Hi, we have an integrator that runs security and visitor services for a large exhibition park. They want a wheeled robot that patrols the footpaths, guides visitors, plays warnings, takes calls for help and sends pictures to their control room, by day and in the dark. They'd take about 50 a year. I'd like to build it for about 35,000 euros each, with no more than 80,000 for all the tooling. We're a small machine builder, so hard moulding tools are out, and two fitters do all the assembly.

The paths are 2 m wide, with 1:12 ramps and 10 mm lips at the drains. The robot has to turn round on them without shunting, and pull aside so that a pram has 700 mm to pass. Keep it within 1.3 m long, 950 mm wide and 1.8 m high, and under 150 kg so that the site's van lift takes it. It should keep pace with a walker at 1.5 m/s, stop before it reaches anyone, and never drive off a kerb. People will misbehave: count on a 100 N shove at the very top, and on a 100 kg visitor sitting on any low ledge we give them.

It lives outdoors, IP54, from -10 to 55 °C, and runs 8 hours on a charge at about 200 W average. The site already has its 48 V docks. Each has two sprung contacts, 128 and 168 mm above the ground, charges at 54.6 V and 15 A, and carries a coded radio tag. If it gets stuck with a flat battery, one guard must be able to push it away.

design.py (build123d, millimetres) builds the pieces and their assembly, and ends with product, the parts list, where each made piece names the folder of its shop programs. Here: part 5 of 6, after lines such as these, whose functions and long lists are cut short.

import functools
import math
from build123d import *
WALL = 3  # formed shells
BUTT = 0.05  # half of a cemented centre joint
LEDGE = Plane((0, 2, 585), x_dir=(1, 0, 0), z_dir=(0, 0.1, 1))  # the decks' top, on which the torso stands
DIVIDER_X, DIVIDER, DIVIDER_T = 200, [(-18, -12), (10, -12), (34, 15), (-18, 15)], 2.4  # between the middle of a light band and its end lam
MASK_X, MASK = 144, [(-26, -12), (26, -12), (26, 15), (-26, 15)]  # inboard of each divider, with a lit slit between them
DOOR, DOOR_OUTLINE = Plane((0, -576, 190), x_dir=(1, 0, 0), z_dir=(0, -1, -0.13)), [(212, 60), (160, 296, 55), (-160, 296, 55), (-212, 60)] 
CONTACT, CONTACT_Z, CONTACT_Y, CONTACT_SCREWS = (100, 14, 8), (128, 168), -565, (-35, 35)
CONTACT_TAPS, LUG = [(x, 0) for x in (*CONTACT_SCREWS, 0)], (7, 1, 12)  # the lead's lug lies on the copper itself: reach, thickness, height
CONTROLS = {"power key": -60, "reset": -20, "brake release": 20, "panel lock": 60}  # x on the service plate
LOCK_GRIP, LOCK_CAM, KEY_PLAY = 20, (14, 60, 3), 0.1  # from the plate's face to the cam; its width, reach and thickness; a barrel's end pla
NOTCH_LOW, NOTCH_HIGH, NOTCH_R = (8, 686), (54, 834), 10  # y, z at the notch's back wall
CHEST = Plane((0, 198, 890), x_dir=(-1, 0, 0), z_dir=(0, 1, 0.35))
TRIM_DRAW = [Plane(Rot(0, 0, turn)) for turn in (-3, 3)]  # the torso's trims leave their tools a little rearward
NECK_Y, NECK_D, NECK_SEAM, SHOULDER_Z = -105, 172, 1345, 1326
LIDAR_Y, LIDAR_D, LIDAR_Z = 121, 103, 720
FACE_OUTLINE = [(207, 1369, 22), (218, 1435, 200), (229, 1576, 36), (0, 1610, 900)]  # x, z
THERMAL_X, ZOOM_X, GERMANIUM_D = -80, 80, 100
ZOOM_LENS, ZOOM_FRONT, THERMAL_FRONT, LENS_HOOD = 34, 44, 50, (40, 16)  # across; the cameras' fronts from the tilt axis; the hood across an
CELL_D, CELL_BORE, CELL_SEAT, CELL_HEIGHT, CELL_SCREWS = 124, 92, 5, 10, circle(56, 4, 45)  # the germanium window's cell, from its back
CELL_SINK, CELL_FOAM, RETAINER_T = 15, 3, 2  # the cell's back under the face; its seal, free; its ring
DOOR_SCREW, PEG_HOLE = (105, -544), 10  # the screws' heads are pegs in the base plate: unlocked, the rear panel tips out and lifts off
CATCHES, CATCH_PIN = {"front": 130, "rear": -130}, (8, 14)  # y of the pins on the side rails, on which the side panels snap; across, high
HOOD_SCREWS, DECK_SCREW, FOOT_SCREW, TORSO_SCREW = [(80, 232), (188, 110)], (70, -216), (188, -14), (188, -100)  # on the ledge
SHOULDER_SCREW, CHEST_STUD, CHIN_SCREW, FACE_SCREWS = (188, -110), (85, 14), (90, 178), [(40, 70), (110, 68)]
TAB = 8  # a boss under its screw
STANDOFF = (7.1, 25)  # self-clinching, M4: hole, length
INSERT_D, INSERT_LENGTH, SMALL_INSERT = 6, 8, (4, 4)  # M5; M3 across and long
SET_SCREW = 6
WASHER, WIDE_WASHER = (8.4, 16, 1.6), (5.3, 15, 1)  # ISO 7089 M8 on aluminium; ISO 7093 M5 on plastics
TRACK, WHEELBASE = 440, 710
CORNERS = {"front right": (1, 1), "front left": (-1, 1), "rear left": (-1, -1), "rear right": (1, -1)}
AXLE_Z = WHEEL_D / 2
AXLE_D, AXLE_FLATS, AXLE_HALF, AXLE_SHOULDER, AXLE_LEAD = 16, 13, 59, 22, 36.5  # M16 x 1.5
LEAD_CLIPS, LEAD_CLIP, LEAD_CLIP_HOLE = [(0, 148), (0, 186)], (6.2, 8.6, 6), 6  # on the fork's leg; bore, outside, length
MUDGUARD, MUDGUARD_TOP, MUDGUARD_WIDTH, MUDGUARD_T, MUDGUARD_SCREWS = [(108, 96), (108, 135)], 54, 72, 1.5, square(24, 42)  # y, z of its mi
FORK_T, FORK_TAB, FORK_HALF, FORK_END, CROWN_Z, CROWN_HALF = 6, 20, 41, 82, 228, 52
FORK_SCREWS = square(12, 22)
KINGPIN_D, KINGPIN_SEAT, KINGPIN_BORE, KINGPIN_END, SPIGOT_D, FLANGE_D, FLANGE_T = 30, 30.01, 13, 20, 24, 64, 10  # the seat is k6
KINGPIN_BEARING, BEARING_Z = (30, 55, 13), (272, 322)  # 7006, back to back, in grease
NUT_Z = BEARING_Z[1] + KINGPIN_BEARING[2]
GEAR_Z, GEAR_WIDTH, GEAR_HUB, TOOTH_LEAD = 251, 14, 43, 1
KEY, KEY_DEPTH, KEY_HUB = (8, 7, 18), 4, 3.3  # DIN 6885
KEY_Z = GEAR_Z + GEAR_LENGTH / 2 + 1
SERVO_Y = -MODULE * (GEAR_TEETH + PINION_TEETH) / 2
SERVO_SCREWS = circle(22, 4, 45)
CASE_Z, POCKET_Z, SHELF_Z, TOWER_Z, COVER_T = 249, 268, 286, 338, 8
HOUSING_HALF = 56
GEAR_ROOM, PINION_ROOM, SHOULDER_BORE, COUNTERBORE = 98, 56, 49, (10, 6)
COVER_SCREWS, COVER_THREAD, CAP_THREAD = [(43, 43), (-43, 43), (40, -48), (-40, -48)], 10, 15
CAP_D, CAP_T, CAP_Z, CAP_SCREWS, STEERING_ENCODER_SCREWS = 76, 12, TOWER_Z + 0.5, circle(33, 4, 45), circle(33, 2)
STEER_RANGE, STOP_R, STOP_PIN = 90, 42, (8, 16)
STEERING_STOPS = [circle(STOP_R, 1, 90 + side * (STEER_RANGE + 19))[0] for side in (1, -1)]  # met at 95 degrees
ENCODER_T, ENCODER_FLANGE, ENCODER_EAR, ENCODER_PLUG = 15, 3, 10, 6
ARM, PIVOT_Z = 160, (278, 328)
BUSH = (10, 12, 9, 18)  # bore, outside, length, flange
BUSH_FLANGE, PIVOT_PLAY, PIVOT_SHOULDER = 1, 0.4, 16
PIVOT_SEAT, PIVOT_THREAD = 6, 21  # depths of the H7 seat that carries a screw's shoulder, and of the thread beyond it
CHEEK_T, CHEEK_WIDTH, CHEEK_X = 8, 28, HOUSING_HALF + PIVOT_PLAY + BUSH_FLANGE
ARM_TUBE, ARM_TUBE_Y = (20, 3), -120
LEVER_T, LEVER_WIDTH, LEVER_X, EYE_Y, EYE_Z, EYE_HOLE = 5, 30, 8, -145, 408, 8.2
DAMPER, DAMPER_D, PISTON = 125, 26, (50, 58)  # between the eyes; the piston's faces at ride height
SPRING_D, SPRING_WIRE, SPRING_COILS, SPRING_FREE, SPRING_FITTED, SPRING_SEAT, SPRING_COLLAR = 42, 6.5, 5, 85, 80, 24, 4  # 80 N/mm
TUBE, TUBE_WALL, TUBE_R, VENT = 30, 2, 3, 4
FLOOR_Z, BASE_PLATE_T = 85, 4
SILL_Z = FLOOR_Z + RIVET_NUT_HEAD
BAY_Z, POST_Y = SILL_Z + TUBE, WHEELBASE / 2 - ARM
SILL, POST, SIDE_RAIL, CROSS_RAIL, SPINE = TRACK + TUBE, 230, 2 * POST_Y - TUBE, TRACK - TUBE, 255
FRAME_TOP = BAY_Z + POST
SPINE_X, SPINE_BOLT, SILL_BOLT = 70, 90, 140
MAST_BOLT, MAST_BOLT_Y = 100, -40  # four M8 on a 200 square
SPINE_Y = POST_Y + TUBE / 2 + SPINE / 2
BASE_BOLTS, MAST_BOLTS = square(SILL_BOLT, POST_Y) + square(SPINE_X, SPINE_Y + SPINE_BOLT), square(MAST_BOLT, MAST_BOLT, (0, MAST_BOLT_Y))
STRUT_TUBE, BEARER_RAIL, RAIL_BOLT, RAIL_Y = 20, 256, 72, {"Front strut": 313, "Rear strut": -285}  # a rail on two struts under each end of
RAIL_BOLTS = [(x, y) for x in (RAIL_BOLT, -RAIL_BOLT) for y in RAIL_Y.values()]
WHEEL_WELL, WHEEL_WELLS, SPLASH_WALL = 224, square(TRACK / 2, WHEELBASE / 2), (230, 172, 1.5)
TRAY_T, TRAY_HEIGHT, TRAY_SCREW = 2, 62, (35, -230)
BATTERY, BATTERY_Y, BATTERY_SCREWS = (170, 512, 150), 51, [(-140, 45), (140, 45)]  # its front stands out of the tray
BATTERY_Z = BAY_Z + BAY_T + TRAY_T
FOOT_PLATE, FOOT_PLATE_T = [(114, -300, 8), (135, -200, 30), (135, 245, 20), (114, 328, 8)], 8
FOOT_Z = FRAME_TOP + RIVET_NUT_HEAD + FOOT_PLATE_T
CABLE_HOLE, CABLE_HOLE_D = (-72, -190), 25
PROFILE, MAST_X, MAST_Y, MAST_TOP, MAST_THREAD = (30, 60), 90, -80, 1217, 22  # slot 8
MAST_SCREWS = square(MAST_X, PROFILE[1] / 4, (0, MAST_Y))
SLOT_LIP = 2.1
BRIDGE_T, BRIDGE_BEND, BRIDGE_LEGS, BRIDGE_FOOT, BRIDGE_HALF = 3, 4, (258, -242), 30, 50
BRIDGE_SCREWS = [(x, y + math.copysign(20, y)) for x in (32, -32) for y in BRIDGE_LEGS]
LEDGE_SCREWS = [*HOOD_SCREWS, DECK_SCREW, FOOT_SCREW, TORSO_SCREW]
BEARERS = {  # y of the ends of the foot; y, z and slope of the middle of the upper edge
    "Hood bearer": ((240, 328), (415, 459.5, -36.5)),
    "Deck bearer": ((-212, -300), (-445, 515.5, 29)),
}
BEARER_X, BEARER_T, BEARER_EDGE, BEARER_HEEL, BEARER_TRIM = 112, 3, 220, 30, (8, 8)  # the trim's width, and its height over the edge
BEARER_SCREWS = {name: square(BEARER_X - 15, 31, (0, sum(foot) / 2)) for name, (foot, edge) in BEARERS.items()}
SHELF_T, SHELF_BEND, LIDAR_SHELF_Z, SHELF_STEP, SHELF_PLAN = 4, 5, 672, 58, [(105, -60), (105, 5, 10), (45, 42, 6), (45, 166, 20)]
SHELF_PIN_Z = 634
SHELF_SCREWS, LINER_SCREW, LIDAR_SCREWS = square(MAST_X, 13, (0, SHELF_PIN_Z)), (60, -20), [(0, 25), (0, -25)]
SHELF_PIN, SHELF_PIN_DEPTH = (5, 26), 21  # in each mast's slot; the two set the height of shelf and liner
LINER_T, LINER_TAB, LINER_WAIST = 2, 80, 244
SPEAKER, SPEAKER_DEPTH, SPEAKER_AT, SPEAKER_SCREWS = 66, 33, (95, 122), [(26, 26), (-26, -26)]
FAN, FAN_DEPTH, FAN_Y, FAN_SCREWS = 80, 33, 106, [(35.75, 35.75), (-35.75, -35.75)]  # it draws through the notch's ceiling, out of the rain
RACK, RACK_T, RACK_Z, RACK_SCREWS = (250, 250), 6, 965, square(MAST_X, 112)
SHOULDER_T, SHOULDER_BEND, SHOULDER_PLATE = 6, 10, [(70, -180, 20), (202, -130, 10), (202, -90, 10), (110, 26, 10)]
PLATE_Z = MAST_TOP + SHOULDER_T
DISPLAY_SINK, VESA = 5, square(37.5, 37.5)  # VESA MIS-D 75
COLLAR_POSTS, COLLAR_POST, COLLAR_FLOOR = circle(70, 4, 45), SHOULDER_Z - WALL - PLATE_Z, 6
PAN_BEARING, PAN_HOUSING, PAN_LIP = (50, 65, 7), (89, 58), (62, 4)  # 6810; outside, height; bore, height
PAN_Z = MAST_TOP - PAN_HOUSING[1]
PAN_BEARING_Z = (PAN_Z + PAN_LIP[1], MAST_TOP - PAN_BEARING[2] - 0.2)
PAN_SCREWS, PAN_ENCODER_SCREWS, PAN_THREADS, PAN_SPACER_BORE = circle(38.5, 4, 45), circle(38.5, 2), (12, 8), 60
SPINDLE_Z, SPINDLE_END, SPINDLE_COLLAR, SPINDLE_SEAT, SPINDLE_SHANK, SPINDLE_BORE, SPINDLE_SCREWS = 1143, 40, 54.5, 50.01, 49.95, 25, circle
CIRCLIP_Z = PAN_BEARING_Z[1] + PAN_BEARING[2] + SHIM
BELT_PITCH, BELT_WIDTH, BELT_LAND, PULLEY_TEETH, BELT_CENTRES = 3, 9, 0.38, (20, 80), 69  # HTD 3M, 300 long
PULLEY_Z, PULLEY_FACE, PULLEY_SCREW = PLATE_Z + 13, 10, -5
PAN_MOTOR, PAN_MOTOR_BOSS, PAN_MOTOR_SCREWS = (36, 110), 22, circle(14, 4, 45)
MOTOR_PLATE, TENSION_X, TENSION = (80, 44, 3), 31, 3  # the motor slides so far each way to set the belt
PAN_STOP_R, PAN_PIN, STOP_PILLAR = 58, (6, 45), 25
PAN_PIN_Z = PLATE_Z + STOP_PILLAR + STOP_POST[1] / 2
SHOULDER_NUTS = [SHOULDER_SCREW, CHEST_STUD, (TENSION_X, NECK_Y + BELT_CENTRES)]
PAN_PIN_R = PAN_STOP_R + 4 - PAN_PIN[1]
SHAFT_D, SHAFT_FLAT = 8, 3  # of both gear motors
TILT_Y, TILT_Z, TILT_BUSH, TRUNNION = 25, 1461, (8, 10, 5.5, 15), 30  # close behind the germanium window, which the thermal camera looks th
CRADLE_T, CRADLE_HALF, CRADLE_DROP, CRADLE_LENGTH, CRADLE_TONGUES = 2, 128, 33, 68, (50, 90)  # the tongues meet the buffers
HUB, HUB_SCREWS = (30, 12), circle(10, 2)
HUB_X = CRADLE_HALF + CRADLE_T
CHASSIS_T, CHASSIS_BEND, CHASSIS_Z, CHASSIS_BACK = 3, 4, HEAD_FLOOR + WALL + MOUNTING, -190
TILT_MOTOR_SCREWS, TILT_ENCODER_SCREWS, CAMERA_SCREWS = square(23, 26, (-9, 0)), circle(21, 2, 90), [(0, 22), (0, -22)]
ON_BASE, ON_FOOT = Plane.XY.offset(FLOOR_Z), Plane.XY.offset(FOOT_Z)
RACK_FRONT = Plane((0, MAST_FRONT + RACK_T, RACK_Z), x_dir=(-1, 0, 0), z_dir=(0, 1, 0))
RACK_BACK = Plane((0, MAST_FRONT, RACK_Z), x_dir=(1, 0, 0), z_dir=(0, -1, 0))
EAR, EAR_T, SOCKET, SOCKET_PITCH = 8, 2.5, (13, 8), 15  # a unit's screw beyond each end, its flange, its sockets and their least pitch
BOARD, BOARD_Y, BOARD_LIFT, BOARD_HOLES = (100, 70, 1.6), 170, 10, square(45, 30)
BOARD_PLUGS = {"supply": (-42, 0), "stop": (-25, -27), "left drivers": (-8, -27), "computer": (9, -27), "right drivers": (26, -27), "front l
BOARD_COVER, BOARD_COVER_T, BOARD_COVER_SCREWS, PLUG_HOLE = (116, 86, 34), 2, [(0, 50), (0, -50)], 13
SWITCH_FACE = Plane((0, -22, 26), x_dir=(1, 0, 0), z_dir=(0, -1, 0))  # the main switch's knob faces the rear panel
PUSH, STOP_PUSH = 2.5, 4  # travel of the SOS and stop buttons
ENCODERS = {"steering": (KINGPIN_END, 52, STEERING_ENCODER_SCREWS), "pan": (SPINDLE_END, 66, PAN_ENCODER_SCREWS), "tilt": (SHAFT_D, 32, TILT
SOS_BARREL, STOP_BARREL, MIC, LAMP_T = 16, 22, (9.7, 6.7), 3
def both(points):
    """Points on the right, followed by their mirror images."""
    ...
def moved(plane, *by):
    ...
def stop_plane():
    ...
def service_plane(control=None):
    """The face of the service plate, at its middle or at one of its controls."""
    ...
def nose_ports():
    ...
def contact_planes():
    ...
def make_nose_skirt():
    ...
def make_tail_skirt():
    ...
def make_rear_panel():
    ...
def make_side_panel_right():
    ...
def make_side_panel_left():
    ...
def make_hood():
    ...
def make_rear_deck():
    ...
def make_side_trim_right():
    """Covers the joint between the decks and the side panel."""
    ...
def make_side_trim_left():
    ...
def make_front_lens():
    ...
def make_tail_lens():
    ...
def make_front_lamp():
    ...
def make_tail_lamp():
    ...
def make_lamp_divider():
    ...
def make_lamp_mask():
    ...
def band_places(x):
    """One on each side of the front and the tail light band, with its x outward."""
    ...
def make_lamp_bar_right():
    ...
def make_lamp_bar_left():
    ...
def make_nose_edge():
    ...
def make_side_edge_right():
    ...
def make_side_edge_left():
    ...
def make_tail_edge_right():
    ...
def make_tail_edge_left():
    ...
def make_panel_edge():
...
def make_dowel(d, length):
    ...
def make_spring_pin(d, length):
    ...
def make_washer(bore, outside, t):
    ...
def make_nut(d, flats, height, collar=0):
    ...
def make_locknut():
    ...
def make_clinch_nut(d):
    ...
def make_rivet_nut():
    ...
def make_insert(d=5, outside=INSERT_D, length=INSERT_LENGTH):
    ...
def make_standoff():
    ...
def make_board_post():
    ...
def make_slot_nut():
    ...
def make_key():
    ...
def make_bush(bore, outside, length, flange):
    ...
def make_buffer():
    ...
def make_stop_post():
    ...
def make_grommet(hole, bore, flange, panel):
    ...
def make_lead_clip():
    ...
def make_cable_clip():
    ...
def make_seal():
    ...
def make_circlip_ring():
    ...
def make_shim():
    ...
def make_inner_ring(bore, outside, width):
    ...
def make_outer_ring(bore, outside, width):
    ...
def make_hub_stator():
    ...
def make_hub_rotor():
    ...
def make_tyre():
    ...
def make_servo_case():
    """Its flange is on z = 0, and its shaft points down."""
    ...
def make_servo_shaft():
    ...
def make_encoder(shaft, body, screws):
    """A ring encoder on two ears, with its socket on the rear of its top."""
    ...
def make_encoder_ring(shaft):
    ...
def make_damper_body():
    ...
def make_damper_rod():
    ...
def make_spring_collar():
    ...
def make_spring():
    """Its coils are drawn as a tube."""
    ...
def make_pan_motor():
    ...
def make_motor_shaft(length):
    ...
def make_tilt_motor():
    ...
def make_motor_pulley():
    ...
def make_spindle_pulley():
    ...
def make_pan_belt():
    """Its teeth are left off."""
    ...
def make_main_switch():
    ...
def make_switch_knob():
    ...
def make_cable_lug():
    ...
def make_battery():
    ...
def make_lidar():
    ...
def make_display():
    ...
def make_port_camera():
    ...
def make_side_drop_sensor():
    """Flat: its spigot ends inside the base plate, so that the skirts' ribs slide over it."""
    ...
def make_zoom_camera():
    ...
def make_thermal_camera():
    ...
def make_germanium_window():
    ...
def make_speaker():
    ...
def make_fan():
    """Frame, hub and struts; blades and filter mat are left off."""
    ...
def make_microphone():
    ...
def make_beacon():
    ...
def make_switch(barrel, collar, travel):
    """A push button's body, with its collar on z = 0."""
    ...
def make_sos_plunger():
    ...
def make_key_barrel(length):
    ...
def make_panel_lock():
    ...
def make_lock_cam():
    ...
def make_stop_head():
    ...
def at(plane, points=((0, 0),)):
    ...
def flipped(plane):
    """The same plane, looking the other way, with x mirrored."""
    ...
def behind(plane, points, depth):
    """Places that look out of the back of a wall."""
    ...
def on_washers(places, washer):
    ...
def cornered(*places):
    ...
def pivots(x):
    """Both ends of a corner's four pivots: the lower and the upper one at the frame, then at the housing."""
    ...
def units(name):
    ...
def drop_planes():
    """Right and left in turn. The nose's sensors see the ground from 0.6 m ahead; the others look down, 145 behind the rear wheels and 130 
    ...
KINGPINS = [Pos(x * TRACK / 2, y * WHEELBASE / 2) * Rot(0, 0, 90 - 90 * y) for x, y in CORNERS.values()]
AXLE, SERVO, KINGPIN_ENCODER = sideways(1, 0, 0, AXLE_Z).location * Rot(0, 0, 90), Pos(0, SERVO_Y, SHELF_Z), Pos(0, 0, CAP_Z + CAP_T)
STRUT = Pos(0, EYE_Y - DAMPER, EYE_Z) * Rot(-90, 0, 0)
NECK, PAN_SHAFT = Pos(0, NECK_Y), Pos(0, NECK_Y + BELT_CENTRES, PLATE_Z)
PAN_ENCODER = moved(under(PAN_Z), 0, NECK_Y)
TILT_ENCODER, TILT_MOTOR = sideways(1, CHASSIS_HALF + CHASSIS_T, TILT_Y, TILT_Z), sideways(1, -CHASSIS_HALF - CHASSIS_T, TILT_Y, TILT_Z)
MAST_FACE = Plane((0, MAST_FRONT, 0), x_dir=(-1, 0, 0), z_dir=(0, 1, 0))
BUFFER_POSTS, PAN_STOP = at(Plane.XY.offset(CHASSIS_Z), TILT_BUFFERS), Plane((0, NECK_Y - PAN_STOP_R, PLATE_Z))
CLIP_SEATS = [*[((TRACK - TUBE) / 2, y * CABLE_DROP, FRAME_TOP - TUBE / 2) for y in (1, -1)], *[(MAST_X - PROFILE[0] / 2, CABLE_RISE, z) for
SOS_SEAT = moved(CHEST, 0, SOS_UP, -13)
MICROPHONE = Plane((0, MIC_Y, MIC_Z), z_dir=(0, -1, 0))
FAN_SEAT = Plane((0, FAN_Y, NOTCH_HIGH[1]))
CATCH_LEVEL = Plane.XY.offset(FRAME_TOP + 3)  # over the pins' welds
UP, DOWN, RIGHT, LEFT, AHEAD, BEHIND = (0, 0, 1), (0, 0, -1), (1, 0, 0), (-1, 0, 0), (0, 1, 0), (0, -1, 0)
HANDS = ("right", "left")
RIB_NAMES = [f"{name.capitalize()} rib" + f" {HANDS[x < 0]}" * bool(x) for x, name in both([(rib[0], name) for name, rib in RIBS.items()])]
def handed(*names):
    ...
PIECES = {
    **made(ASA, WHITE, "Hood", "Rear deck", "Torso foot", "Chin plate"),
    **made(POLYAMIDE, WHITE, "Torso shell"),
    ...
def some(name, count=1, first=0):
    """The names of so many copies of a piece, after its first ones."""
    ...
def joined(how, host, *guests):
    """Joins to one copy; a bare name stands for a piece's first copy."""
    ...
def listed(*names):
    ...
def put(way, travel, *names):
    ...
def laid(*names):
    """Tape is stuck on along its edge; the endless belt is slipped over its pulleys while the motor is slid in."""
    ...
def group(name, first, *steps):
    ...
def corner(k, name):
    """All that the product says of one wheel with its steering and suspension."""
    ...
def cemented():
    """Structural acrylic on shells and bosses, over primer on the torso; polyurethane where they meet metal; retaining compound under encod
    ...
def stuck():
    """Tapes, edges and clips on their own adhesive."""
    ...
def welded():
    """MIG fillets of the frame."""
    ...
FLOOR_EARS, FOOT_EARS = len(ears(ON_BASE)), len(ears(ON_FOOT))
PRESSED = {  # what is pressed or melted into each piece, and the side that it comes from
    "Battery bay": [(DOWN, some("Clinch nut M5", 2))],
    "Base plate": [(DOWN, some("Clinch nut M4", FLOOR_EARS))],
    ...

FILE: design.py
def skirt_order():
    """What comes off for service goes on last: the battery, the skirts for the lamps and wheels, the sides for drivers, board and suspension."""
    def ribs(word, hand):
        return [f"@{name}" for name in RIB_NAMES if name.startswith(word) and name.endswith(hand)]

    def screws(word):
        return [some("Skirt screw", 1, k)[0] for k, name in enumerate(RIB_NAMES) if name.startswith(word)]

    sides, stop, face = list(zip(HANDS, (RIGHT, LEFT), (LEFT, RIGHT))), stop_plane().z_dir, service_plane().z_dir
    return [
        group("battery", "Battery tray", put(UP, 80, "Battery"), put(RIGHT, 20, some("Battery screw", 2)), put(LEFT, 20, some("Battery screw", 2, 2))),
        put(BEHIND, 950, "@battery"), put(UP, 30, some("Tray screw", 2)),
        group("door", "Rear panel", put(AHEAD, 40, "@Contact block"), put(AHEAD, 30, "Door pull"), put(BEHIND, 20, some("Charging contact", 2)), put(AHEAD, 50, some("Contact screw", 4)),
              put(AHEAD, 50, some("Cable lug", 2)), put(AHEAD, 50, some("Terminal screw", 2)), laid("Panel edge"), put(face, 20, "Service plate"),
              put(face, 50, "Service button", "Service plunger"), *[put(face, 50, some("Key switch", 1, k), some("Key switch barrel", 1, k)) for k in (0, 1)],
              put(face, 50, "Panel lock", "Lock barrel"), put(-face, 50, some("Service nut", 4))),
        group("nose", "Nose skirt", put(BEHIND, 60, "@Nose rib"), *[put(inward, 60, *ribs("Nose", hand)) for hand, out, inward in sides],
              *[put(port.z_dir, 40, some("Drop sensor", 1, k)) for k, port in enumerate(nose_ports())], laid("Nose edge")),
        group("tail", "Tail skirt", put(AHEAD, 60, "Panel stop"), put(AHEAD, 60, *ribs("Tail rib", "")), *[put(inward, 60, *ribs("Tail corner", hand)) for hand, out, inward in sides],
              put(stop, 50, "Stop button", "Stop button head"), put(-stop, 50, "Stop button nut"), laid(*handed("Tail edge")), put(BEHIND, 100, "@door"), put(-face, 30, "Lock cam")),
        put(AHEAD, 400, "@nose"), put(BEHIND, 400, "@tail"), put(DOWN, 30, screws("Nose"), screws("Tail"), some("Panel screw", 2)),
        *[step for hand, out, inward in sides for step in (
            group(f"{hand} side", f"Side panel {hand}", put(inward, 60, *ribs("Side", hand), f"Front catch {hand}", f"Rear catch {hand}"), laid(f"Side seal {hand}", f"Side edge {hand}"), put(out, 150, f"Side trim {hand}")),
            put(out, 250, f"@{hand} side"))],
        put(DOWN, 30, screws("Side")),
    ]


if __name__ == "__main__":
    base_under, plate_top, bridge_under = under(FLOOR_Z - BASE_PLATE_T), Plane.XY.offset(PLATE_Z), flipped(LEDGE).offset(WALL + BRIDGE_T)
    chassis_top, board_seat, hubs = Plane.XY.offset(CHASSIS_Z + CHASSIS_T), moved(ON_FOOT, 0, BOARD_Y), [sideways(side, HUB_X, TILT_Y, TILT_Z) for side in (1, -1)]
    eyes = [(EYE_Y - DAMPER, EYE_Z), (EYE_Y, EYE_Z)]
    base_bolts, foot_bolts, mast_screws = at(base_under, BASE_BOLTS), at(ON_FOOT, MAST_BOLTS), at(under(FOOT_Z - FOOT_PLATE_T), MAST_SCREWS) + at(plate_top, MAST_SCREWS)
    rail_bolts = at(ON_FOOT.offset(BEARER_T), RAIL_BOLTS)
    deck_screws, collar_screws = at(LEDGE, both([*HOOD_SCREWS, DECK_SCREW])), at(Plane(NECK).offset(SHOULDER_Z + COLLAR_FLOOR), COLLAR_POSTS)
    boss_screws = at(LEDGE.offset(TAB), both([FOOT_SCREW]) + both([TORSO_SCREW])) + at(plate_top.offset(TAB), both([SHOULDER_SCREW]))
    switch, motor_plate = unit_planes("Main switch")[0].location, Plane(PAN_SHAFT).offset(MOTOR_PLATE[2])
    knob = Plane(switch * SWITCH_FACE.location)
    key, reset, release, lock = map(service_plane, CONTROLS)
    assembly = Compound(children=[
        make_battery_bay(),  # Battery bay-1
        *[Pos(0, y * POST_Y, SILL_Z + TUBE / 2) for y in (1, -1)] * make_sill(),  # Sill
        *[Pos(x * SPINE_X, y * SPINE_Y, SILL_Z + TUBE / 2) * Rot(0, 0, y * 90) for x, y in CORNERS.values()] * make_spine(),  # Spine
        *cornered(Pos(0, -ARM, BAY_Z + POST / 2) * Rot(0, -90, 0)) * make_post(),  # Post
        *[Pos(x * TRACK / 2, 0, FRAME_TOP - TUBE / 2) * Rot(0, 0, 90) for x in (1, -1)] * make_side_rail(),  # Side rail
        *[Pos(0, MAST_BOLT_Y + y * MAST_BOLT, FRAME_TOP - TUBE / 2) * Rot(180, 0, 0) for y in (1, -1)] * make_cross_rail(),  # Cross rail
        *strut_places("Front strut") * make_front_strut(),  # Front strut
        *strut_places("Rear strut") * make_rear_strut(),  # Rear strut
        *[Pos(0, y, FRAME_TOP - TUBE / 2) * Rot(180, 0, 0) for y in RAIL_Y.values()] * make_bearer_rail(),  # Bearer rail
        *cornered(*at(Plane.YZ, [(-ARM, z) for z in PIVOT_Z])) * make_pivot_bar(),  # Pivot bar
        *cornered(*at(Plane.YZ, [(EYE_Y - DAMPER, FRAME_TOP, x) for x in (LEVER_X, -LEVER_X - LEVER_T)])) * make_damper_lug(),  # Damper lug
        *[Pos(x * TRACK / 2, y, FRAME_TOP) for x in (1, -1) for y in CATCHES.values()] * make_catch_pin(),  # Catch pin
        *cornered(*at(Plane.XZ, [(0, SILL_Z + 1 + SPLASH_WALL[1] / 2, ARM + TUBE / 2)])) * make_splash_wall(),  # Splash wall
        *(at(under(SILL_Z), BASE_BOLTS) + at(Plane.XY.offset(FRAME_TOP), MAST_BOLTS + RAIL_BOLTS)) * make_rivet_nut(),  # Rivet nut
        *cornered(*at(Plane.YZ, [(-ARM, z, x) for z in PIVOT_Z for x in (CHEEK_X, -CHEEK_X - CHEEK_T)])) * make_arm_cheek(),  # Arm cheek
        *cornered(*at(Plane.YZ, [(ARM_TUBE_Y, z) for z in PIVOT_Z])) * make_arm_tube(),  # Arm tube
        *cornered(*at(Plane.YZ, [(ARM_TUBE_Y, PIVOT_Z[1], x) for x in (LEVER_X, -LEVER_X - LEVER_T)])) * make_damper_lever(),  # Damper lever
        *pivots(CHEEK_X - BUSH_FLANGE) * make_bush(*BUSH),  # Pivot bush
        *pivots(HOUSING_HALF - PIVOT_SEAT) * make_shoulder_screw(),  # Pivot screw, thread lock
        *cornered(STRUT) * make_damper_body(),  # Damper body
        *cornered(STRUT) * make_damper_rod(),  # Damper rod
        *cornered(*[STRUT * Pos(0, 0, SPRING_SEAT - n * SPRING_COLLAR) for n in (0, 1)]) * make_spring_collar(),  # Spring collar
        *cornered(STRUT * Pos(0, 0, SPRING_SEAT)) * make_spring(),  # Spring
        *cornered(*[sideways(1, LEVER_X + LEVER_T, *eye).location for eye in eyes]) * make_cap_screw(8, 40),  # Damper bolt
        *cornered(*[sideways(-1, LEVER_X + LEVER_T, *eye).location for eye in eyes]) * make_nut(8, 13, 6.8, 2.4),  # Damper nut
        *KINGPINS * make_steering_housing(),  # Steering housing
        *cornered(SERVO) * make_servo_case(),  # Steering servo
        *cornered(SERVO) * make_servo_shaft(),  # Steering servo shaft
        *cornered(*at(moved(under(POCKET_Z + COUNTERBORE[1]), 0, SERVO_Y), SERVO_SCREWS)) * make_cap_screw(5, 20),  # Servo screw, thread lock
        *cornered(Pos(0, SERVO_Y, GEAR_Z)) * make_steering_pinion(),  # Steering pinion
        *cornered(*[Pos(0, 0, z) for z in BEARING_Z]) * make_inner_ring(*KINGPIN_BEARING),  # Kingpin bearing inner ring
        *cornered(*[Pos(0, 0, z) for z in BEARING_Z]) * make_outer_ring(*KINGPIN_BEARING),  # Kingpin bearing outer ring
        *cornered(Pos(0, 0, BEARING_Z[0] + KINGPIN_BEARING[2])) * make_kingpin_spacer(),  # Kingpin spacer
        *cornered(Pos(0, 0, BEARING_Z[0] + KINGPIN_BEARING[2])) * make_kingpin_sleeve(),  # Kingpin sleeve
        *cornered(Pos(0, 0, CROWN_Z)) * make_kingpin(),  # Kingpin
        *cornered(*at(Plane.YZ, [(0, KEY_Z, KINGPIN_D / 2 - KEY_DEPTH)])) * make_key(),  # Kingpin key
        *cornered(Pos(0, 0, GEAR_Z)) * make_steering_gear(),  # Steering gear
        *cornered(Pos(0, 0, CASE_Z - COVER_T)) * make_gear_cover(),  # Gear cover
        *cornered(Pos(0, 0, CASE_Z - COVER_T)) * make_seal(),  # Kingpin seal
        *cornered(*at(under(CASE_Z - COVER_T), COVER_SCREWS)) * make_cap_screw(5, 16),  # Cover screw, thread lock
        *cornered(*at(under(CASE_Z - COVER_T), STEERING_STOPS)) * make_stop_post(),  # Stop post, thread lock
        *cornered(Pos(0, 0, NUT_Z)) * make_locknut(),  # Kingpin locknut
        *cornered(Pos(0, 0, CAP_Z)) * make_bearing_cap(),  # Bearing cap
        *cornered(KINGPIN_ENCODER) * make_encoder(*ENCODERS["steering"]),  # Steering encoder
        *cornered(KINGPIN_ENCODER) * make_encoder_ring(KINGPIN_END),  # Steering encoder ring
        *cornered(*at(Plane(KINGPIN_ENCODER), CAP_SCREWS)) * make_cap_screw(5, 25),  # Cap screw, thread lock
        *cornered(*at(Plane(KINGPIN_ENCODER).offset(ENCODER_FLANGE), STEERING_ENCODER_SCREWS)) * make_button_screw(4, 8),  # Encoder screw, thread lock
        *cornered(Pos(0, 0, CROWN_Z - FORK_T)) * make_fork_crown(),  # Fork crown
        *cornered(*[sideways(side, FORK_HALF).location for side in (1, -1)]) * make_fork_leg(),  # Fork leg
        *cornered(Pos(0, STOP_R, CROWN_Z - FORK_T)) * make_spring_pin(*STOP_PIN),  # Steering stop pin
        *cornered(*at(under(CROWN_Z - FORK_T), FORK_SCREWS)) * make_cap_screw(6, 16),  # Fork screw, thread lock
        *KINGPINS * make_mudguard(),  # Mudguard
        *cornered(*at(under(CROWN_Z - FORK_T - MUDGUARD_T), MUDGUARD_SCREWS)) * make_button_screw(4, 8),  # Mudguard screw, thread lock
        *cornered(*behind(sideways(1, FORK_HALF), LEAD_CLIPS, 0)) * make_lead_clip(),  # Lead clip
        *cornered(AXLE) * make_hub_stator(),  # Hub motor stator
        *cornered(AXLE) * make_hub_rotor(),  # Hub motor rotor
        *cornered(AXLE) * make_tyre(),  # Tyre
        *cornered(*[sideways(side, FORK_HALF + FORK_T, 0, AXLE_Z).location for side in (1, -1)]) * make_nut(AXLE_D, 24, 8),  # Axle nut, thread lock
        make_base_plate(),  # Base plate-1
        *(base_bolts + foot_bolts + mast_screws + rail_bolts) * make_washer(*WASHER),  # Washer M8
        *on_washers(base_bolts, WASHER) * make_cap_screw(8, 25),  # Base bolt, thread lock
        *behind(ON_BASE, rib_screws(), BASE_PLATE_T) * make_button_screw(5, 12),  # Skirt screw, nylon patch
        *at(under(FLOOR_Z), both([DOOR_SCREW])) * make_cap_screw(5, 10),  # Panel screw, nylon patch
        make_battery_tray(),  # Battery tray-1
        Pos(0, BATTERY_Y, BATTERY_Z) * make_battery(),  # Battery-1
        *[p for side in (1, -1) for p in at(sideways(side, BATTERY[0] / 2 + TRAY_T, BATTERY_Y, BATTERY_Z), BATTERY_SCREWS)] * make_button_screw(5, 10),  # Battery screw, thread lock
        *at(Plane.XY.offset(BATTERY_Z), both([TRAY_SCREW])) * make_button_screw(5, 10),  # Tray screw, thread lock
        make_foot_plate(),  # Foot plate-1
        *on_washers(foot_bolts, WASHER) * make_cap_screw(8, 30),  # Foot bolt, thread lock
        *on_washers(rail_bolts, WASHER) * make_cap_screw(8, 40),  # Rail bolt, thread lock
        moved(ON_FOOT, *CABLE_HOLE).location * make_grommet(CABLE_HOLE_D, CABLE_HOLE_D - 6, CABLE_HOLE_D + 6, FOOT_PLATE_T),  # Grommet-1
        *[flipped(sideways(side, *seat)).location for side in (1, -1) for seat in CLIP_SEATS] * make_cable_clip(),  # Cable clip
        *at(ON_FOOT, both([(MAST_X, MAST_Y)])) * make_mast(),  # Mast
        *on_washers(mast_screws, WASHER) * make_cap_screw(8, 25),  # Mast screw, thread lock
        *units("Wheel driver"),  # Wheel driver
        *units("Steering driver"),  # Steering driver
        switch * make_main_switch(),  # Main switch-1
        knob.location * make_switch_knob(),  # Main switch knob-1
        *units("Fuse holder"),  # Fuse holder
        *units("Charging diode"),  # Charging diode
        *units("Contactor"),  # Contactor
        *units("Precharge relay"),  # Precharge relay
        *units("Brake relay"),  # Brake relay
        *units("Radio stop"),  # Radio stop
        *units("Sensor box"),  # Sensor box
        *units("Guard radar"),  # Guard radar
        *units("Dock sensor"),  # Dock sensor
        *units("Buffer battery"),  # Buffer battery
        *units("Brake chopper"),  # Brake chopper
        *units("Fuse box 24 V"),  # Fuse box 24 V
        *units("Fuse box 12 V"),  # Fuse box 12 V
        *units("Terminal block"),  # Terminal block
        *units("Safety relay"),  # Safety relay
        *units("Converter 24 V"),  # Converter 24 V
        *units("Converter 12 V"),  # Converter 12 V
        *units("Computer"),  # Computer
        *units("Head driver"),  # Head driver
        *units("Video computer"),  # Video computer
        *units("Router"),  # Router
        *[ear.offset(EAR_T).location for ear in ears(ON_BASE)] * make_button_screw(4, 12),  # Floor unit screw, thread lock
        *[ear.offset(EAR_T).location for ear in ears(ON_FOOT, RACK_FRONT, RACK_BACK)] * make_button_screw(4, 8),  # Unit screw, nylon patch
        *at(board_seat, BOARD_HOLES) * make_board_post(),  # Board post
        board_seat.offset(BOARD_LIFT).location * make_controller_board(),  # Controller board-1
        *at(board_seat.offset(BOARD_LIFT + BOARD[2]), BOARD_HOLES) * make_cap_screw(3, 6),  # Board screw, thread lock
        board_seat.location * make_board_seal(),  # Board seal-1
        board_seat.location * make_board_cover(),  # Board cover-1
        *at(board_seat.offset(WALL + 1), BOARD_COVER_SCREWS) * make_button_screw(4, 12),  # Board cover screw, nylon patch
        *at(board_seat.offset(BOARD_COVER[2]), BOARD_PLUGS.values()) * make_grommet(PLUG_HOLE, 4, PLUG_HOLE + 3, BOARD_COVER_T),  # Board grommet
        make_hood_bearer(),  # Hood bearer-1
        make_deck_bearer(),  # Deck bearer-1
        *at(ON_FOOT.offset(BEARER_T), sum(BEARER_SCREWS.values(), [])) * make_button_screw(5, 12),  # Bearer screw, thread lock
        *[bearer_edge(name) * Pos(x, 0) for name in BEARERS for x in (BEARER_X, -BEARER_X)] * make_bearer_trim(),  # Bearer trim
        make_waist_bridge(),  # Waist bridge-1
        *at(ON_FOOT.offset(BRIDGE_T), BRIDGE_SCREWS) * make_button_screw(5, 10),  # Bridge screw, thread lock
        make_lidar_shelf(),  # Lidar shelf-1
        *at(MAST_FACE.offset(-SHELF_PIN_DEPTH), both([(MAST_X, SHELF_PIN_Z)])) * make_spring_pin(*SHELF_PIN),  # Shelf pin
        make_computer_rack(),  # Computer rack-1
        *(at(MAST_FACE.offset(-SLOT_LIP), SHELF_SCREWS) + at(moved(MAST_FACE, 0, RACK_Z, -SLOT_LIP), RACK_SCREWS)) * make_slot_nut(),  # Slot nut
        *(at(MAST_FACE.offset(SHELF_T), SHELF_SCREWS) + at(RACK_FRONT, RACK_SCREWS)) * make_button_screw(5, 12),  # Slot screw, thread lock
        Pos(0, LIDAR_Y, LIDAR_Z) * make_lidar(),  # Lidar-1
        *at(moved(under(LIDAR_Z - SHELF_T), 0, LIDAR_Y), LIDAR_SCREWS) * make_button_screw(5, 12),  # Lidar screw, thread lock
        make_notch_liner(),  # Notch liner-1
        *at(Plane.XY.offset(LIDAR_SHELF_Z + LINER_T), both([LINER_SCREW])) * make_button_screw(5, 10),  # Liner screw, thread lock
        *at(under(NOTCH_HIGH[1] - LINER_T), both([CHIN_SCREW])) * make_button_screw(5, 10),  # Chin screw, nylon patch
        *[plane.location for plane in speaker_planes()] * make_speaker(),  # Loudspeaker
        *[p for plane in speaker_planes() for p in behind(plane, SPEAKER_SCREWS, LINER_T)] * make_button_screw(4, 12),  # Speaker screw
        *[p for plane in speaker_planes() for p in at(plane.offset(EAR_T), SPEAKER_SCREWS)] * make_nut(4, 7, 3.2, 1.8),  # Speaker nut
        FAN_SEAT.location * make_fan(),  # Fan-1
        *behind(FAN_SEAT, FAN_SCREWS, LINER_T) * make_button_screw(4, 12),  # Fan screw
        *at(FAN_SEAT.offset(EAR_T), FAN_SCREWS) * make_nut(4, 7, 3.2, 1.8),  # Fan nut
        make_shoulder_plate(),  # Shoulder plate-1
        display_back().location * make_display(),  # Display-1
        *at(flipped(display_back()).offset(SHOULDER_T), VESA) * make_button_screw(4, 12),  # Display screw, thread lock
        *at(moved(plate_top, 0, NECK_Y), COLLAR_POSTS) * make_nut(5, 8, COLLAR_POST),  # Collar post
        *at(moved(under(MAST_TOP), 0, NECK_Y), COLLAR_POSTS) * make_button_screw(5, 12),  # Post screw, thread lock
        *on_washers(collar_screws, WIDE_WASHER) * make_button_screw(5, 20),  # Collar screw, nylon patch
        NECK * Pos(0, 0, PAN_Z) * make_pan_housing(),  # Pan housing-1
        *at(moved(plate_top, 0, NECK_Y), PAN_SCREWS) * make_cap_screw(5, 16),  # Pan housing screw, thread lock
        *[NECK * Pos(0, 0, z) for z in PAN_BEARING_Z] * make_inner_ring(*PAN_BEARING),  # Pan bearing inner ring
        *[NECK * Pos(0, 0, z) for z in PAN_BEARING_Z] * make_outer_ring(*PAN_BEARING),  # Pan bearing outer ring
        NECK * Pos(0, 0, PAN_BEARING_Z[0] + PAN_BEARING[2]) * make_pan_spacer(),  # Pan spacer-1
        NECK * Pos(0, 0, PAN_BEARING_Z[0] + PAN_BEARING[2]) * make_pan_sleeve(),  # Pan sleeve-1
        NECK * Pos(0, 0, SPINDLE_Z) * make_pan_spindle(),  # Pan spindle-1
        NECK * Pos(0, 0, CIRCLIP_Z) * make_shim(),  # Support washer-1
        NECK * Pos(0, 0, CIRCLIP_Z) * make_circlip_ring(),  # Shaft circlip-1
        PAN_ENCODER.location * make_encoder(*ENCODERS["pan"]),  # Pan encoder-1
        PAN_ENCODER.location * make_encoder_ring(SPINDLE_END),  # Pan encoder ring-1
        PAN_SHAFT * make_pan_motor(),  # Pan motor-1
        PAN_SHAFT * make_motor_shaft(20),  # Pan motor shaft-1
        PAN_SHAFT * make_pan_motor_plate(),  # Pan motor plate-1
        *at(motor_plate, PAN_MOTOR_SCREWS) * make_cap_screw(3, 8),  # Pan motor screw, thread lock
        *at(motor_plate, both([(TENSION_X, 0)])) * make_button_screw(5, 12),  # Tension screw, thread lock
        NECK * Pos(0, BELT_CENTRES, PULLEY_Z) * make_motor_pulley(),  # Motor pulley-1
        NECK * Pos(0, BELT_CENTRES + SHAFT_FLAT + SET_SCREW, PULLEY_Z + PULLEY_SCREW) * Rot(-90, 0, 0) * make_set_screw(),  # Set screw, thread lock-1
        NECK * Pos(0, 0, PULLEY_Z) * make_spindle_pulley(),  # Spindle pulley-1
        NECK * Pos(0, 0, PULLEY_Z + (PULLEY_FACE - BELT_WIDTH) / 2) * make_pan_belt(),  # Pan belt-1
        NECK * Pos(0, PAN_PIN_R, PAN_PIN_Z) * Rot(-90, 0, 0) * make_spring_pin(*PAN_PIN),  # Pan stop pin-1
        PAN_STOP.location * make_nut(6, 13, STOP_PILLAR),  # Stop pillar-1
        flipped(PAN_STOP).offset(SHOULDER_T).location * make_cap_screw(6, 16),  # Pillar screw, thread lock-1
        PAN_STOP.offset(STOP_PILLAR).location * make_stop_post(),  # Stop post, thread lock-9
        *BUFFER_POSTS * make_standoff(),  # Buffer post
        *[post * Pos(0, 0, STANDOFF[1]) for post in BUFFER_POSTS] * make_buffer(),  # Buffer
        make_head_chassis(),  # Head chassis-1
        *at(moved(chassis_top, 0, NECK_Y), SPINDLE_SCREWS) * make_button_screw(5, 12),  # Head screw, thread lock
        make_camera_cradle(),  # Camera cradle-1
        *[hub.location for hub in hubs] * make_cradle_hub(),  # Cradle hub
        *[p for hub in hubs for p in at(flipped(hub).offset(CRADLE_T), HUB_SCREWS)] * make_button_screw(4, 8),  # Hub screw, thread lock
        *[Pos(side * (HUB_X + HUB[1] / 2), TILT_Y, TILT_Z + r + SET_SCREW) for side, r in ((1, SHAFT_D / 2), (-1, SHAFT_FLAT))] * make_set_screw(),  # Set screw, thread lock
        camera_planes()[0].location * make_zoom_camera(),  # Zoom camera-1
        Plane((ZOOM_X, TILT_Y + ZOOM_FRONT, TILT_Z), z_dir=AHEAD).location * make_lens_hood(),  # Lens hood-1
        camera_planes()[1].location * make_thermal_camera(),  # Thermal camera-1
        *[p for plane in camera_planes() for p in at(flipped(plane).offset(CRADLE_T), CAMERA_SCREWS)] * make_button_screw(4, 8),  # Camera screw, thread lock
        TILT_MOTOR.location * make_tilt_motor(),  # Tilt motor-1
        TILT_MOTOR.location * make_motor_shaft(15),  # Tilt motor shaft-1
        *behind(TILT_MOTOR, TILT_MOTOR_SCREWS, EAR_T) * make_button_screw(4, 8),  # Tilt motor screw, thread lock
        TILT_ENCODER.offset(-CHASSIS_T - BUSH_FLANGE).location * make_bush(*TILT_BUSH),  # Tilt bush-1
        hubs[0].offset(1).location * make_dowel(SHAFT_D, TRUNNION),  # Trunnion-1
        TILT_ENCODER.location * make_encoder(*ENCODERS["tilt"]),  # Tilt encoder-1
        TILT_ENCODER.location * make_encoder_ring(SHAFT_D + 0.04),  # Tilt encoder ring-1
        *(at(PAN_ENCODER.offset(ENCODER_FLANGE), PAN_ENCODER_SCREWS) + at(TILT_ENCODER.offset(ENCODER_FLANGE), TILT_ENCODER_SCREWS)) * make_button_screw(4, 8),  # Encoder screw, thread lock
        make_nose_skirt(),  # Nose skirt-1
        make_tail_skirt(),  # Tail skirt-1
        DOOR.location * make_rear_panel(),  # Rear panel-1
        make_side_panel_right(),  # Side panel right-1
        make_side_panel_left(),  # Side panel left-1
        make_hood(),  # Hood-1
        make_rear_deck(),  # Rear deck-1
        make_side_trim_right(),  # Side trim right-1
        make_side_trim_left(),  # Side trim left-1
        make_front_lens(),  # Front lens-1
        make_tail_lens(),  # Tail lens-1
        make_front_lamp(),  # Front lamp-1
        make_tail_lamp(),  # Tail lamp-1
        *band_places(DIVIDER_X) * make_lamp_divider(),  # Lamp divider
        *band_places(MASK_X) * make_lamp_mask(),  # Lamp mask
        make_lamp_bar_right(),  # Lamp bar right-1
        make_lamp_bar_left(),  # Lamp bar left-1
        make_nose_edge(),  # Nose edge-1
        make_side_edge_right(),  # Side edge right-1
        make_side_edge_left(),  # Side edge left-1
        make_tail_edge_right(),  # Tail edge right-1
        make_tail_edge_left(),  # Tail edge left-1
        make_panel_edge(),  # Panel edge-1
        make_deck_edge(),  # Deck edge-1
        *[plane.location for plane in drop_planes()[:4]] * make_port_camera(),  # Drop sensor
        *[plane.location for plane in drop_planes()[4:]] * make_side_drop_sensor(),  # Side drop sensor
        make_nose_rib(),  # Nose rib-1
        make_nose_corner_rib_right(),  # Nose corner rib right-1
        make_nose_corner_rib_left(),  # Nose corner rib left-1
        make_side_front_rib_right(),  # Side front rib right-1
        make_side_front_rib_left(),  # Side front rib left-1
        make_side_rear_rib_right(),  # Side rear rib right-1
        make_side_rear_rib_left(),  # Side rear rib left-1
        make_tail_corner_rib_right(),  # Tail corner rib right-1
        make_tail_corner_rib_left(),  # Tail corner rib left-1
        make_tail_rib_right(),  # Tail rib right-1

        make_tail_rib_left(),  # Tail rib left-1
        CATCH_LEVEL.location * make_front_catch_right(),  # Front catch right-1
        CATCH_LEVEL.location * make_front_catch_left(),  # Front catch left-1
        CATCH_LEVEL.location * make_rear_catch_right(),  # Rear catch right-1
        CATCH_LEVEL.location * make_rear_catch_left(),  # Rear catch left-1
        make_contact_block(),  # Contact block-1
        service_plane().location * make_panel_stop(),  # Panel stop-1
        service_plane().location * make_service_plate(),  # Service plate-1
        *[key.location, release.location] * make_switch(SOS_BARREL, 18, KEY_PLAY),  # Key switch
        *[key.location, release.location] * make_key_barrel(8),  # Key switch barrel
        reset.location * make_switch(SOS_BARREL, 18, PUSH),  # Service button-1
        reset.location * make_sos_plunger(),  # Service plunger-1
        lock.location * make_panel_lock(),  # Panel lock-1
        lock.location * make_key_barrel(LOCK_GRIP + KEY_PLAY),  # Lock barrel-1
        lock.offset(-LOCK_GRIP - KEY_PLAY).location * make_lock_cam(),  # Lock cam-1
        *[flipped(control).offset(WALL).location for control in (key, reset, release, lock)] * make_nut(SOS_BARREL, 19, 2.5),  # Service nut
        make_door_pull(),  # Door pull-1
        make_torso_shell(),  # Torso shell-1
        TRIM_DRAW[0].location * make_torso_trim_right(),  # Torso trim right-1
        TRIM_DRAW[1].location * make_torso_trim_left(),  # Torso trim left-1
        make_torso_foot(),  # Torso foot-1
        make_notch_floor(),  # Notch floor-1
        CHEST.location * make_chest_panel(),  # Chest panel-1
        make_chest_glass(),  # Chest glass-1
        make_chin_plate(),  # Chin plate-1
        make_shoulder_top(),  # Shoulder top-1
        make_sos_holder(),  # SOS holder-1
        LEDGE.location * make_foot_boss_right(),  # Foot boss right-1
        LEDGE.location * make_foot_boss_left(),  # Foot boss left-1
        LEDGE.location * make_waist_boss_right(),  # Waist boss right-1
        LEDGE.location * make_waist_boss_left(),  # Waist boss left-1
        plate_top.location * make_shoulder_boss_right(),  # Shoulder boss right-1
        plate_top.location * make_shoulder_boss_left(),  # Shoulder boss left-1
        make_chest_hanger(),  # Chest hanger-1
        make_chin_block(),  # Chin block-1
        make_head_tub(),  # Head tub-1
        make_head_cap(),  # Head cap-1
        make_cap_boss(),  # Cap boss-1
        make_arch_right(),  # Arch right-1
        make_arch_left(),  # Arch left-1
        make_face_frame_right(),  # Face frame right-1
        make_face_frame_left(),  # Face frame left-1
        make_head_window(),  # Head window-1
        make_beacon_lens_right(),  # Beacon lens right-1
        make_beacon_lens_left(),  # Beacon lens left-1
        NECK * Pos(0, 0, SHOULDER_Z) * make_neck_collar(),  # Neck collar-1
        NECK * Pos(0, 0, SHOULDER_Z) * make_collar_seal(),  # Collar seal-1
        NECK * Pos(0, 0, NECK_SEAM) * make_head_neck(),  # Head neck-1
        make_deck_seal_right(),  # Deck seal right-1
        make_deck_seal_left(),  # Deck seal left-1
        make_waist_seal(),  # Waist seal-1
        make_torso_seal(),  # Torso seal-1
        make_side_seal_right(),  # Side seal right-1
        make_side_seal_left(),  # Side seal left-1
        make_notch_seal(),  # Notch seal-1
        make_liner_seal_right(),  # Liner seal right-1
        make_liner_seal_left(),  # Liner seal left-1
        make_foot_seal_right(),  # Foot seal right-1
        make_foot_seal_left(),  # Foot seal left-1
        make_glazing_tape(),  # Glazing tape-1
        make_mounting_tape(),  # Mounting tape-1
        make_chest_seal(),  # Chest seal-1
        make_display_seal(),  # Display seal-1
        Pos(0, LIDAR_Y, LIDAR_Z) * make_lidar_seal(),  # Lidar seal-1
        make_head_seal(),  # Head seal-1
        make_face_seal(),  # Face seal-1
        germanium_plane().location * make_germanium_window(),  # Germanium window-1
        germanium_plane().location * make_window_cell(),  # Window cell-1
        germanium_plane().location * make_window_seal(),  # Window seal-1
        germanium_plane().offset(-RETAINER_T).location * make_window_retainer(),  # Window retainer-1
        *behind(germanium_plane(), CELL_SCREWS, 0) * make_insert(3, *SMALL_INSERT),  # Small insert
        *behind(germanium_plane(), CELL_SCREWS, RETAINER_T) * make_cap_screw(3, 6),  # Retainer screw, nylon patch
        beacon_place(1) * make_beacon(),  # Red beacon-1
        beacon_place(-1) * make_beacon(),  # Blue beacon-1
        *[plane.offset(BUTT).location for plane in port_planes()] * make_port_camera(),  # Port camera
        MICROPHONE.location * make_microphone(),  # Microphone-1
        SOS_SEAT.location * make_switch(SOS_BARREL, 18, PUSH),  # SOS switch-1
        SOS_SEAT.location * make_sos_plunger(),  # SOS plunger-1
        SOS_SEAT.offset(5).location * make_sos_cap(),  # SOS cap-1
        flipped(SOS_SEAT).offset(WALL).location * make_nut(SOS_BARREL, 19, 2.5),  # SOS nut-1
        stop_plane().location * make_switch(STOP_BARREL, 34, STOP_PUSH),  # Stop button-1
        stop_plane().location * make_stop_head(),  # Stop button head-1
        flipped(stop_plane()).offset(WALL + 0.03).location * make_nut(STOP_BARREL, 26, 2.5),  # Stop button nut-1
        *[plane.location for plane in contact_planes()] * make_charging_contact(),  # Charging contact
        *[p for plane in contact_planes() for p in at(flipped(plane).offset(TAB), [(x, 0) for x in CONTACT_SCREWS])] * make_cap_screw(3, 12),  # Contact screw, nylon patch
        *[flipped(plane).location for plane in contact_planes()] * make_cable_lug(),  # Cable lug
        *[flipped(plane).offset(LUG[1]).location for plane in contact_planes()] * make_cap_screw(3, 5),  # Terminal screw, thread lock
        *(deck_screws + boss_screws + collar_screws) * make_washer(*WIDE_WASHER),  # Washer M5
        *on_washers(deck_screws, WIDE_WASHER) * make_button_screw(5, 10),  # Deck screw, nylon patch
        *on_washers(boss_screws, WIDE_WASHER) * make_button_screw(5, 20),  # Boss screw, nylon patch
        *at(plate_top, both([CHEST_STUD])) * make_cap_screw(5, 10),  # Chest stud, nylon patch
        *at(under(FACE_OUTLINE[0][1]), both(FACE_SCREWS)) * make_button_screw(4, 12),  # Face screw, nylon patch
        *(at(under(BAY_Z), both([TRAY_SCREW])) + at(bridge_under, both(LEDGE_SCREWS))) * make_clinch_nut(5),  # Clinch nut M5
        *(at(under(LIDAR_SHELF_Z - SHELF_T), both([LINER_SCREW])) + at(under(MAST_TOP), both(SHOULDER_NUTS))) * make_clinch_nut(5),  # Clinch nut M5
        *([flipped(ear).offset(BASE_PLATE_T).location for ear in ears(ON_BASE)] + at(chassis_top, both(FACE_SCREWS))) * make_clinch_nut(4),  # Clinch nut M4
        *(at(TILT_MOTOR.offset(CHASSIS_T), TILT_MOTOR_SCREWS) + behind(TILT_ENCODER, TILT_ENCODER_SCREWS, CHASSIS_T)) * make_clinch_nut(4),  # Clinch nut M4
        *(at(under(FLOOR_Z), both([DOOR_SCREW])) + at(under(NOTCH_HIGH[1]), both([CHIN_SCREW]))) * make_insert(),  # Insert
        *behind(ON_BASE, rib_screws(), 0) * make_insert(),  # Insert
    ])

    corners = [corner(k, name) for k, name in enumerate(CORNERS)]
    wheels = {key: [entry for one in corners for entry in one[key]] for key in corners[0] if key != "bodies"}
    spin = math.degrees(math.atan2(WHEELBASE, TRACK))  # steering for a turn on the spot
    product = {
        "name": "Outdoor wheeled patrol and guide robot",
        "yearly": 50,
        "pieces": PIECES,
        "bodies": {
            "frame": [],
            **{name: copies for one in corners for name, copies in one["bodies"].items()},
            "head": listed("Pan spindle", "Pan sleeve", "Support washer", "Shaft circlip", "Pan encoder ring", "Spindle pulley", "Pan stop pin", some("Pan bearing inner ring", 2), "Head chassis", some("Head screw", 4),
                           "Tilt motor", some("Tilt motor screw", 4), "Tilt bush", "Tilt encoder", some("Encoder screw", 2, 10), some("Buffer post", 2), some("Buffer", 2), some("Clinch nut M4", 10, FLOOR_EARS),
                           "Head neck", "Head tub", "Head cap", "Cap boss", "Mounting tape", *handed("Arch", "Face frame", "Beacon lens"), some("Face screw", 4),
                           "Head window", "Germanium window", "Window cell", "Window seal", "Window retainer", some("Small insert", 4), some("Retainer screw", 4), "Red beacon", "Blue beacon", "Head seal", "Face seal"),
            "pan pulley": listed("Motor pulley", "Pan motor shaft", "Set screw"),
            "cradle": listed("Camera cradle", some("Cradle hub", 2), some("Hub screw", 4), some("Set screw", 2, 1), "Zoom camera", "Lens hood", "Thermal camera", some("Camera screw", 4), "Tilt motor shaft", "Trunnion", "Tilt encoder ring"),
            "sos button": listed("SOS plunger", "SOS cap"),
            "stop button": listed("Stop button head"),
            "switch knob": listed("Main switch knob"),
            "key barrel": listed("Key switch barrel"),
            "reset button": some("Service plunger"),
            "release barrel": some("Key switch barrel", 1, 1),
            "lock barrel": listed("Lock barrel", "Lock cam"),
        },
        "joins": [
            *welded(),
            # Rivet nuts are upset behind the tube's wall, clinch nuts and posts are clinched, and inserts are melted in
            *[[nut, tube, "crimp"] for nut, tube in zip(some("Rivet nut", 16), some("Sill", 2) * 2 + ["Spine-2", "Spine-3", "Spine-1", "Spine-4"] + some("Cross rail", 2) * 2 + some("Bearer rail", 2) * 2)],
            *[join for host, sides in PRESSED.items() for way, guests in sides for join in joined("press", host, guests)],
            *joined("press", "Pan spindle", "Pan stop pin"),
            *[[pin, mast, "press"] for pin, mast in zip(some("Shelf pin", 2), some("Mast", 2)[::-1])],
            *joined("snap", "Chest hanger", some("Chest stud", 2)),
            *[[pin, catch, "snap"] for pin, catch in zip(some("Catch pin", 4), listed(*[f"{end.capitalize()} catch {hand}" for hand in HANDS for end in CATCHES]))],
            *cemented(),
            *stuck(),
            *wheels["joins"],
        ],
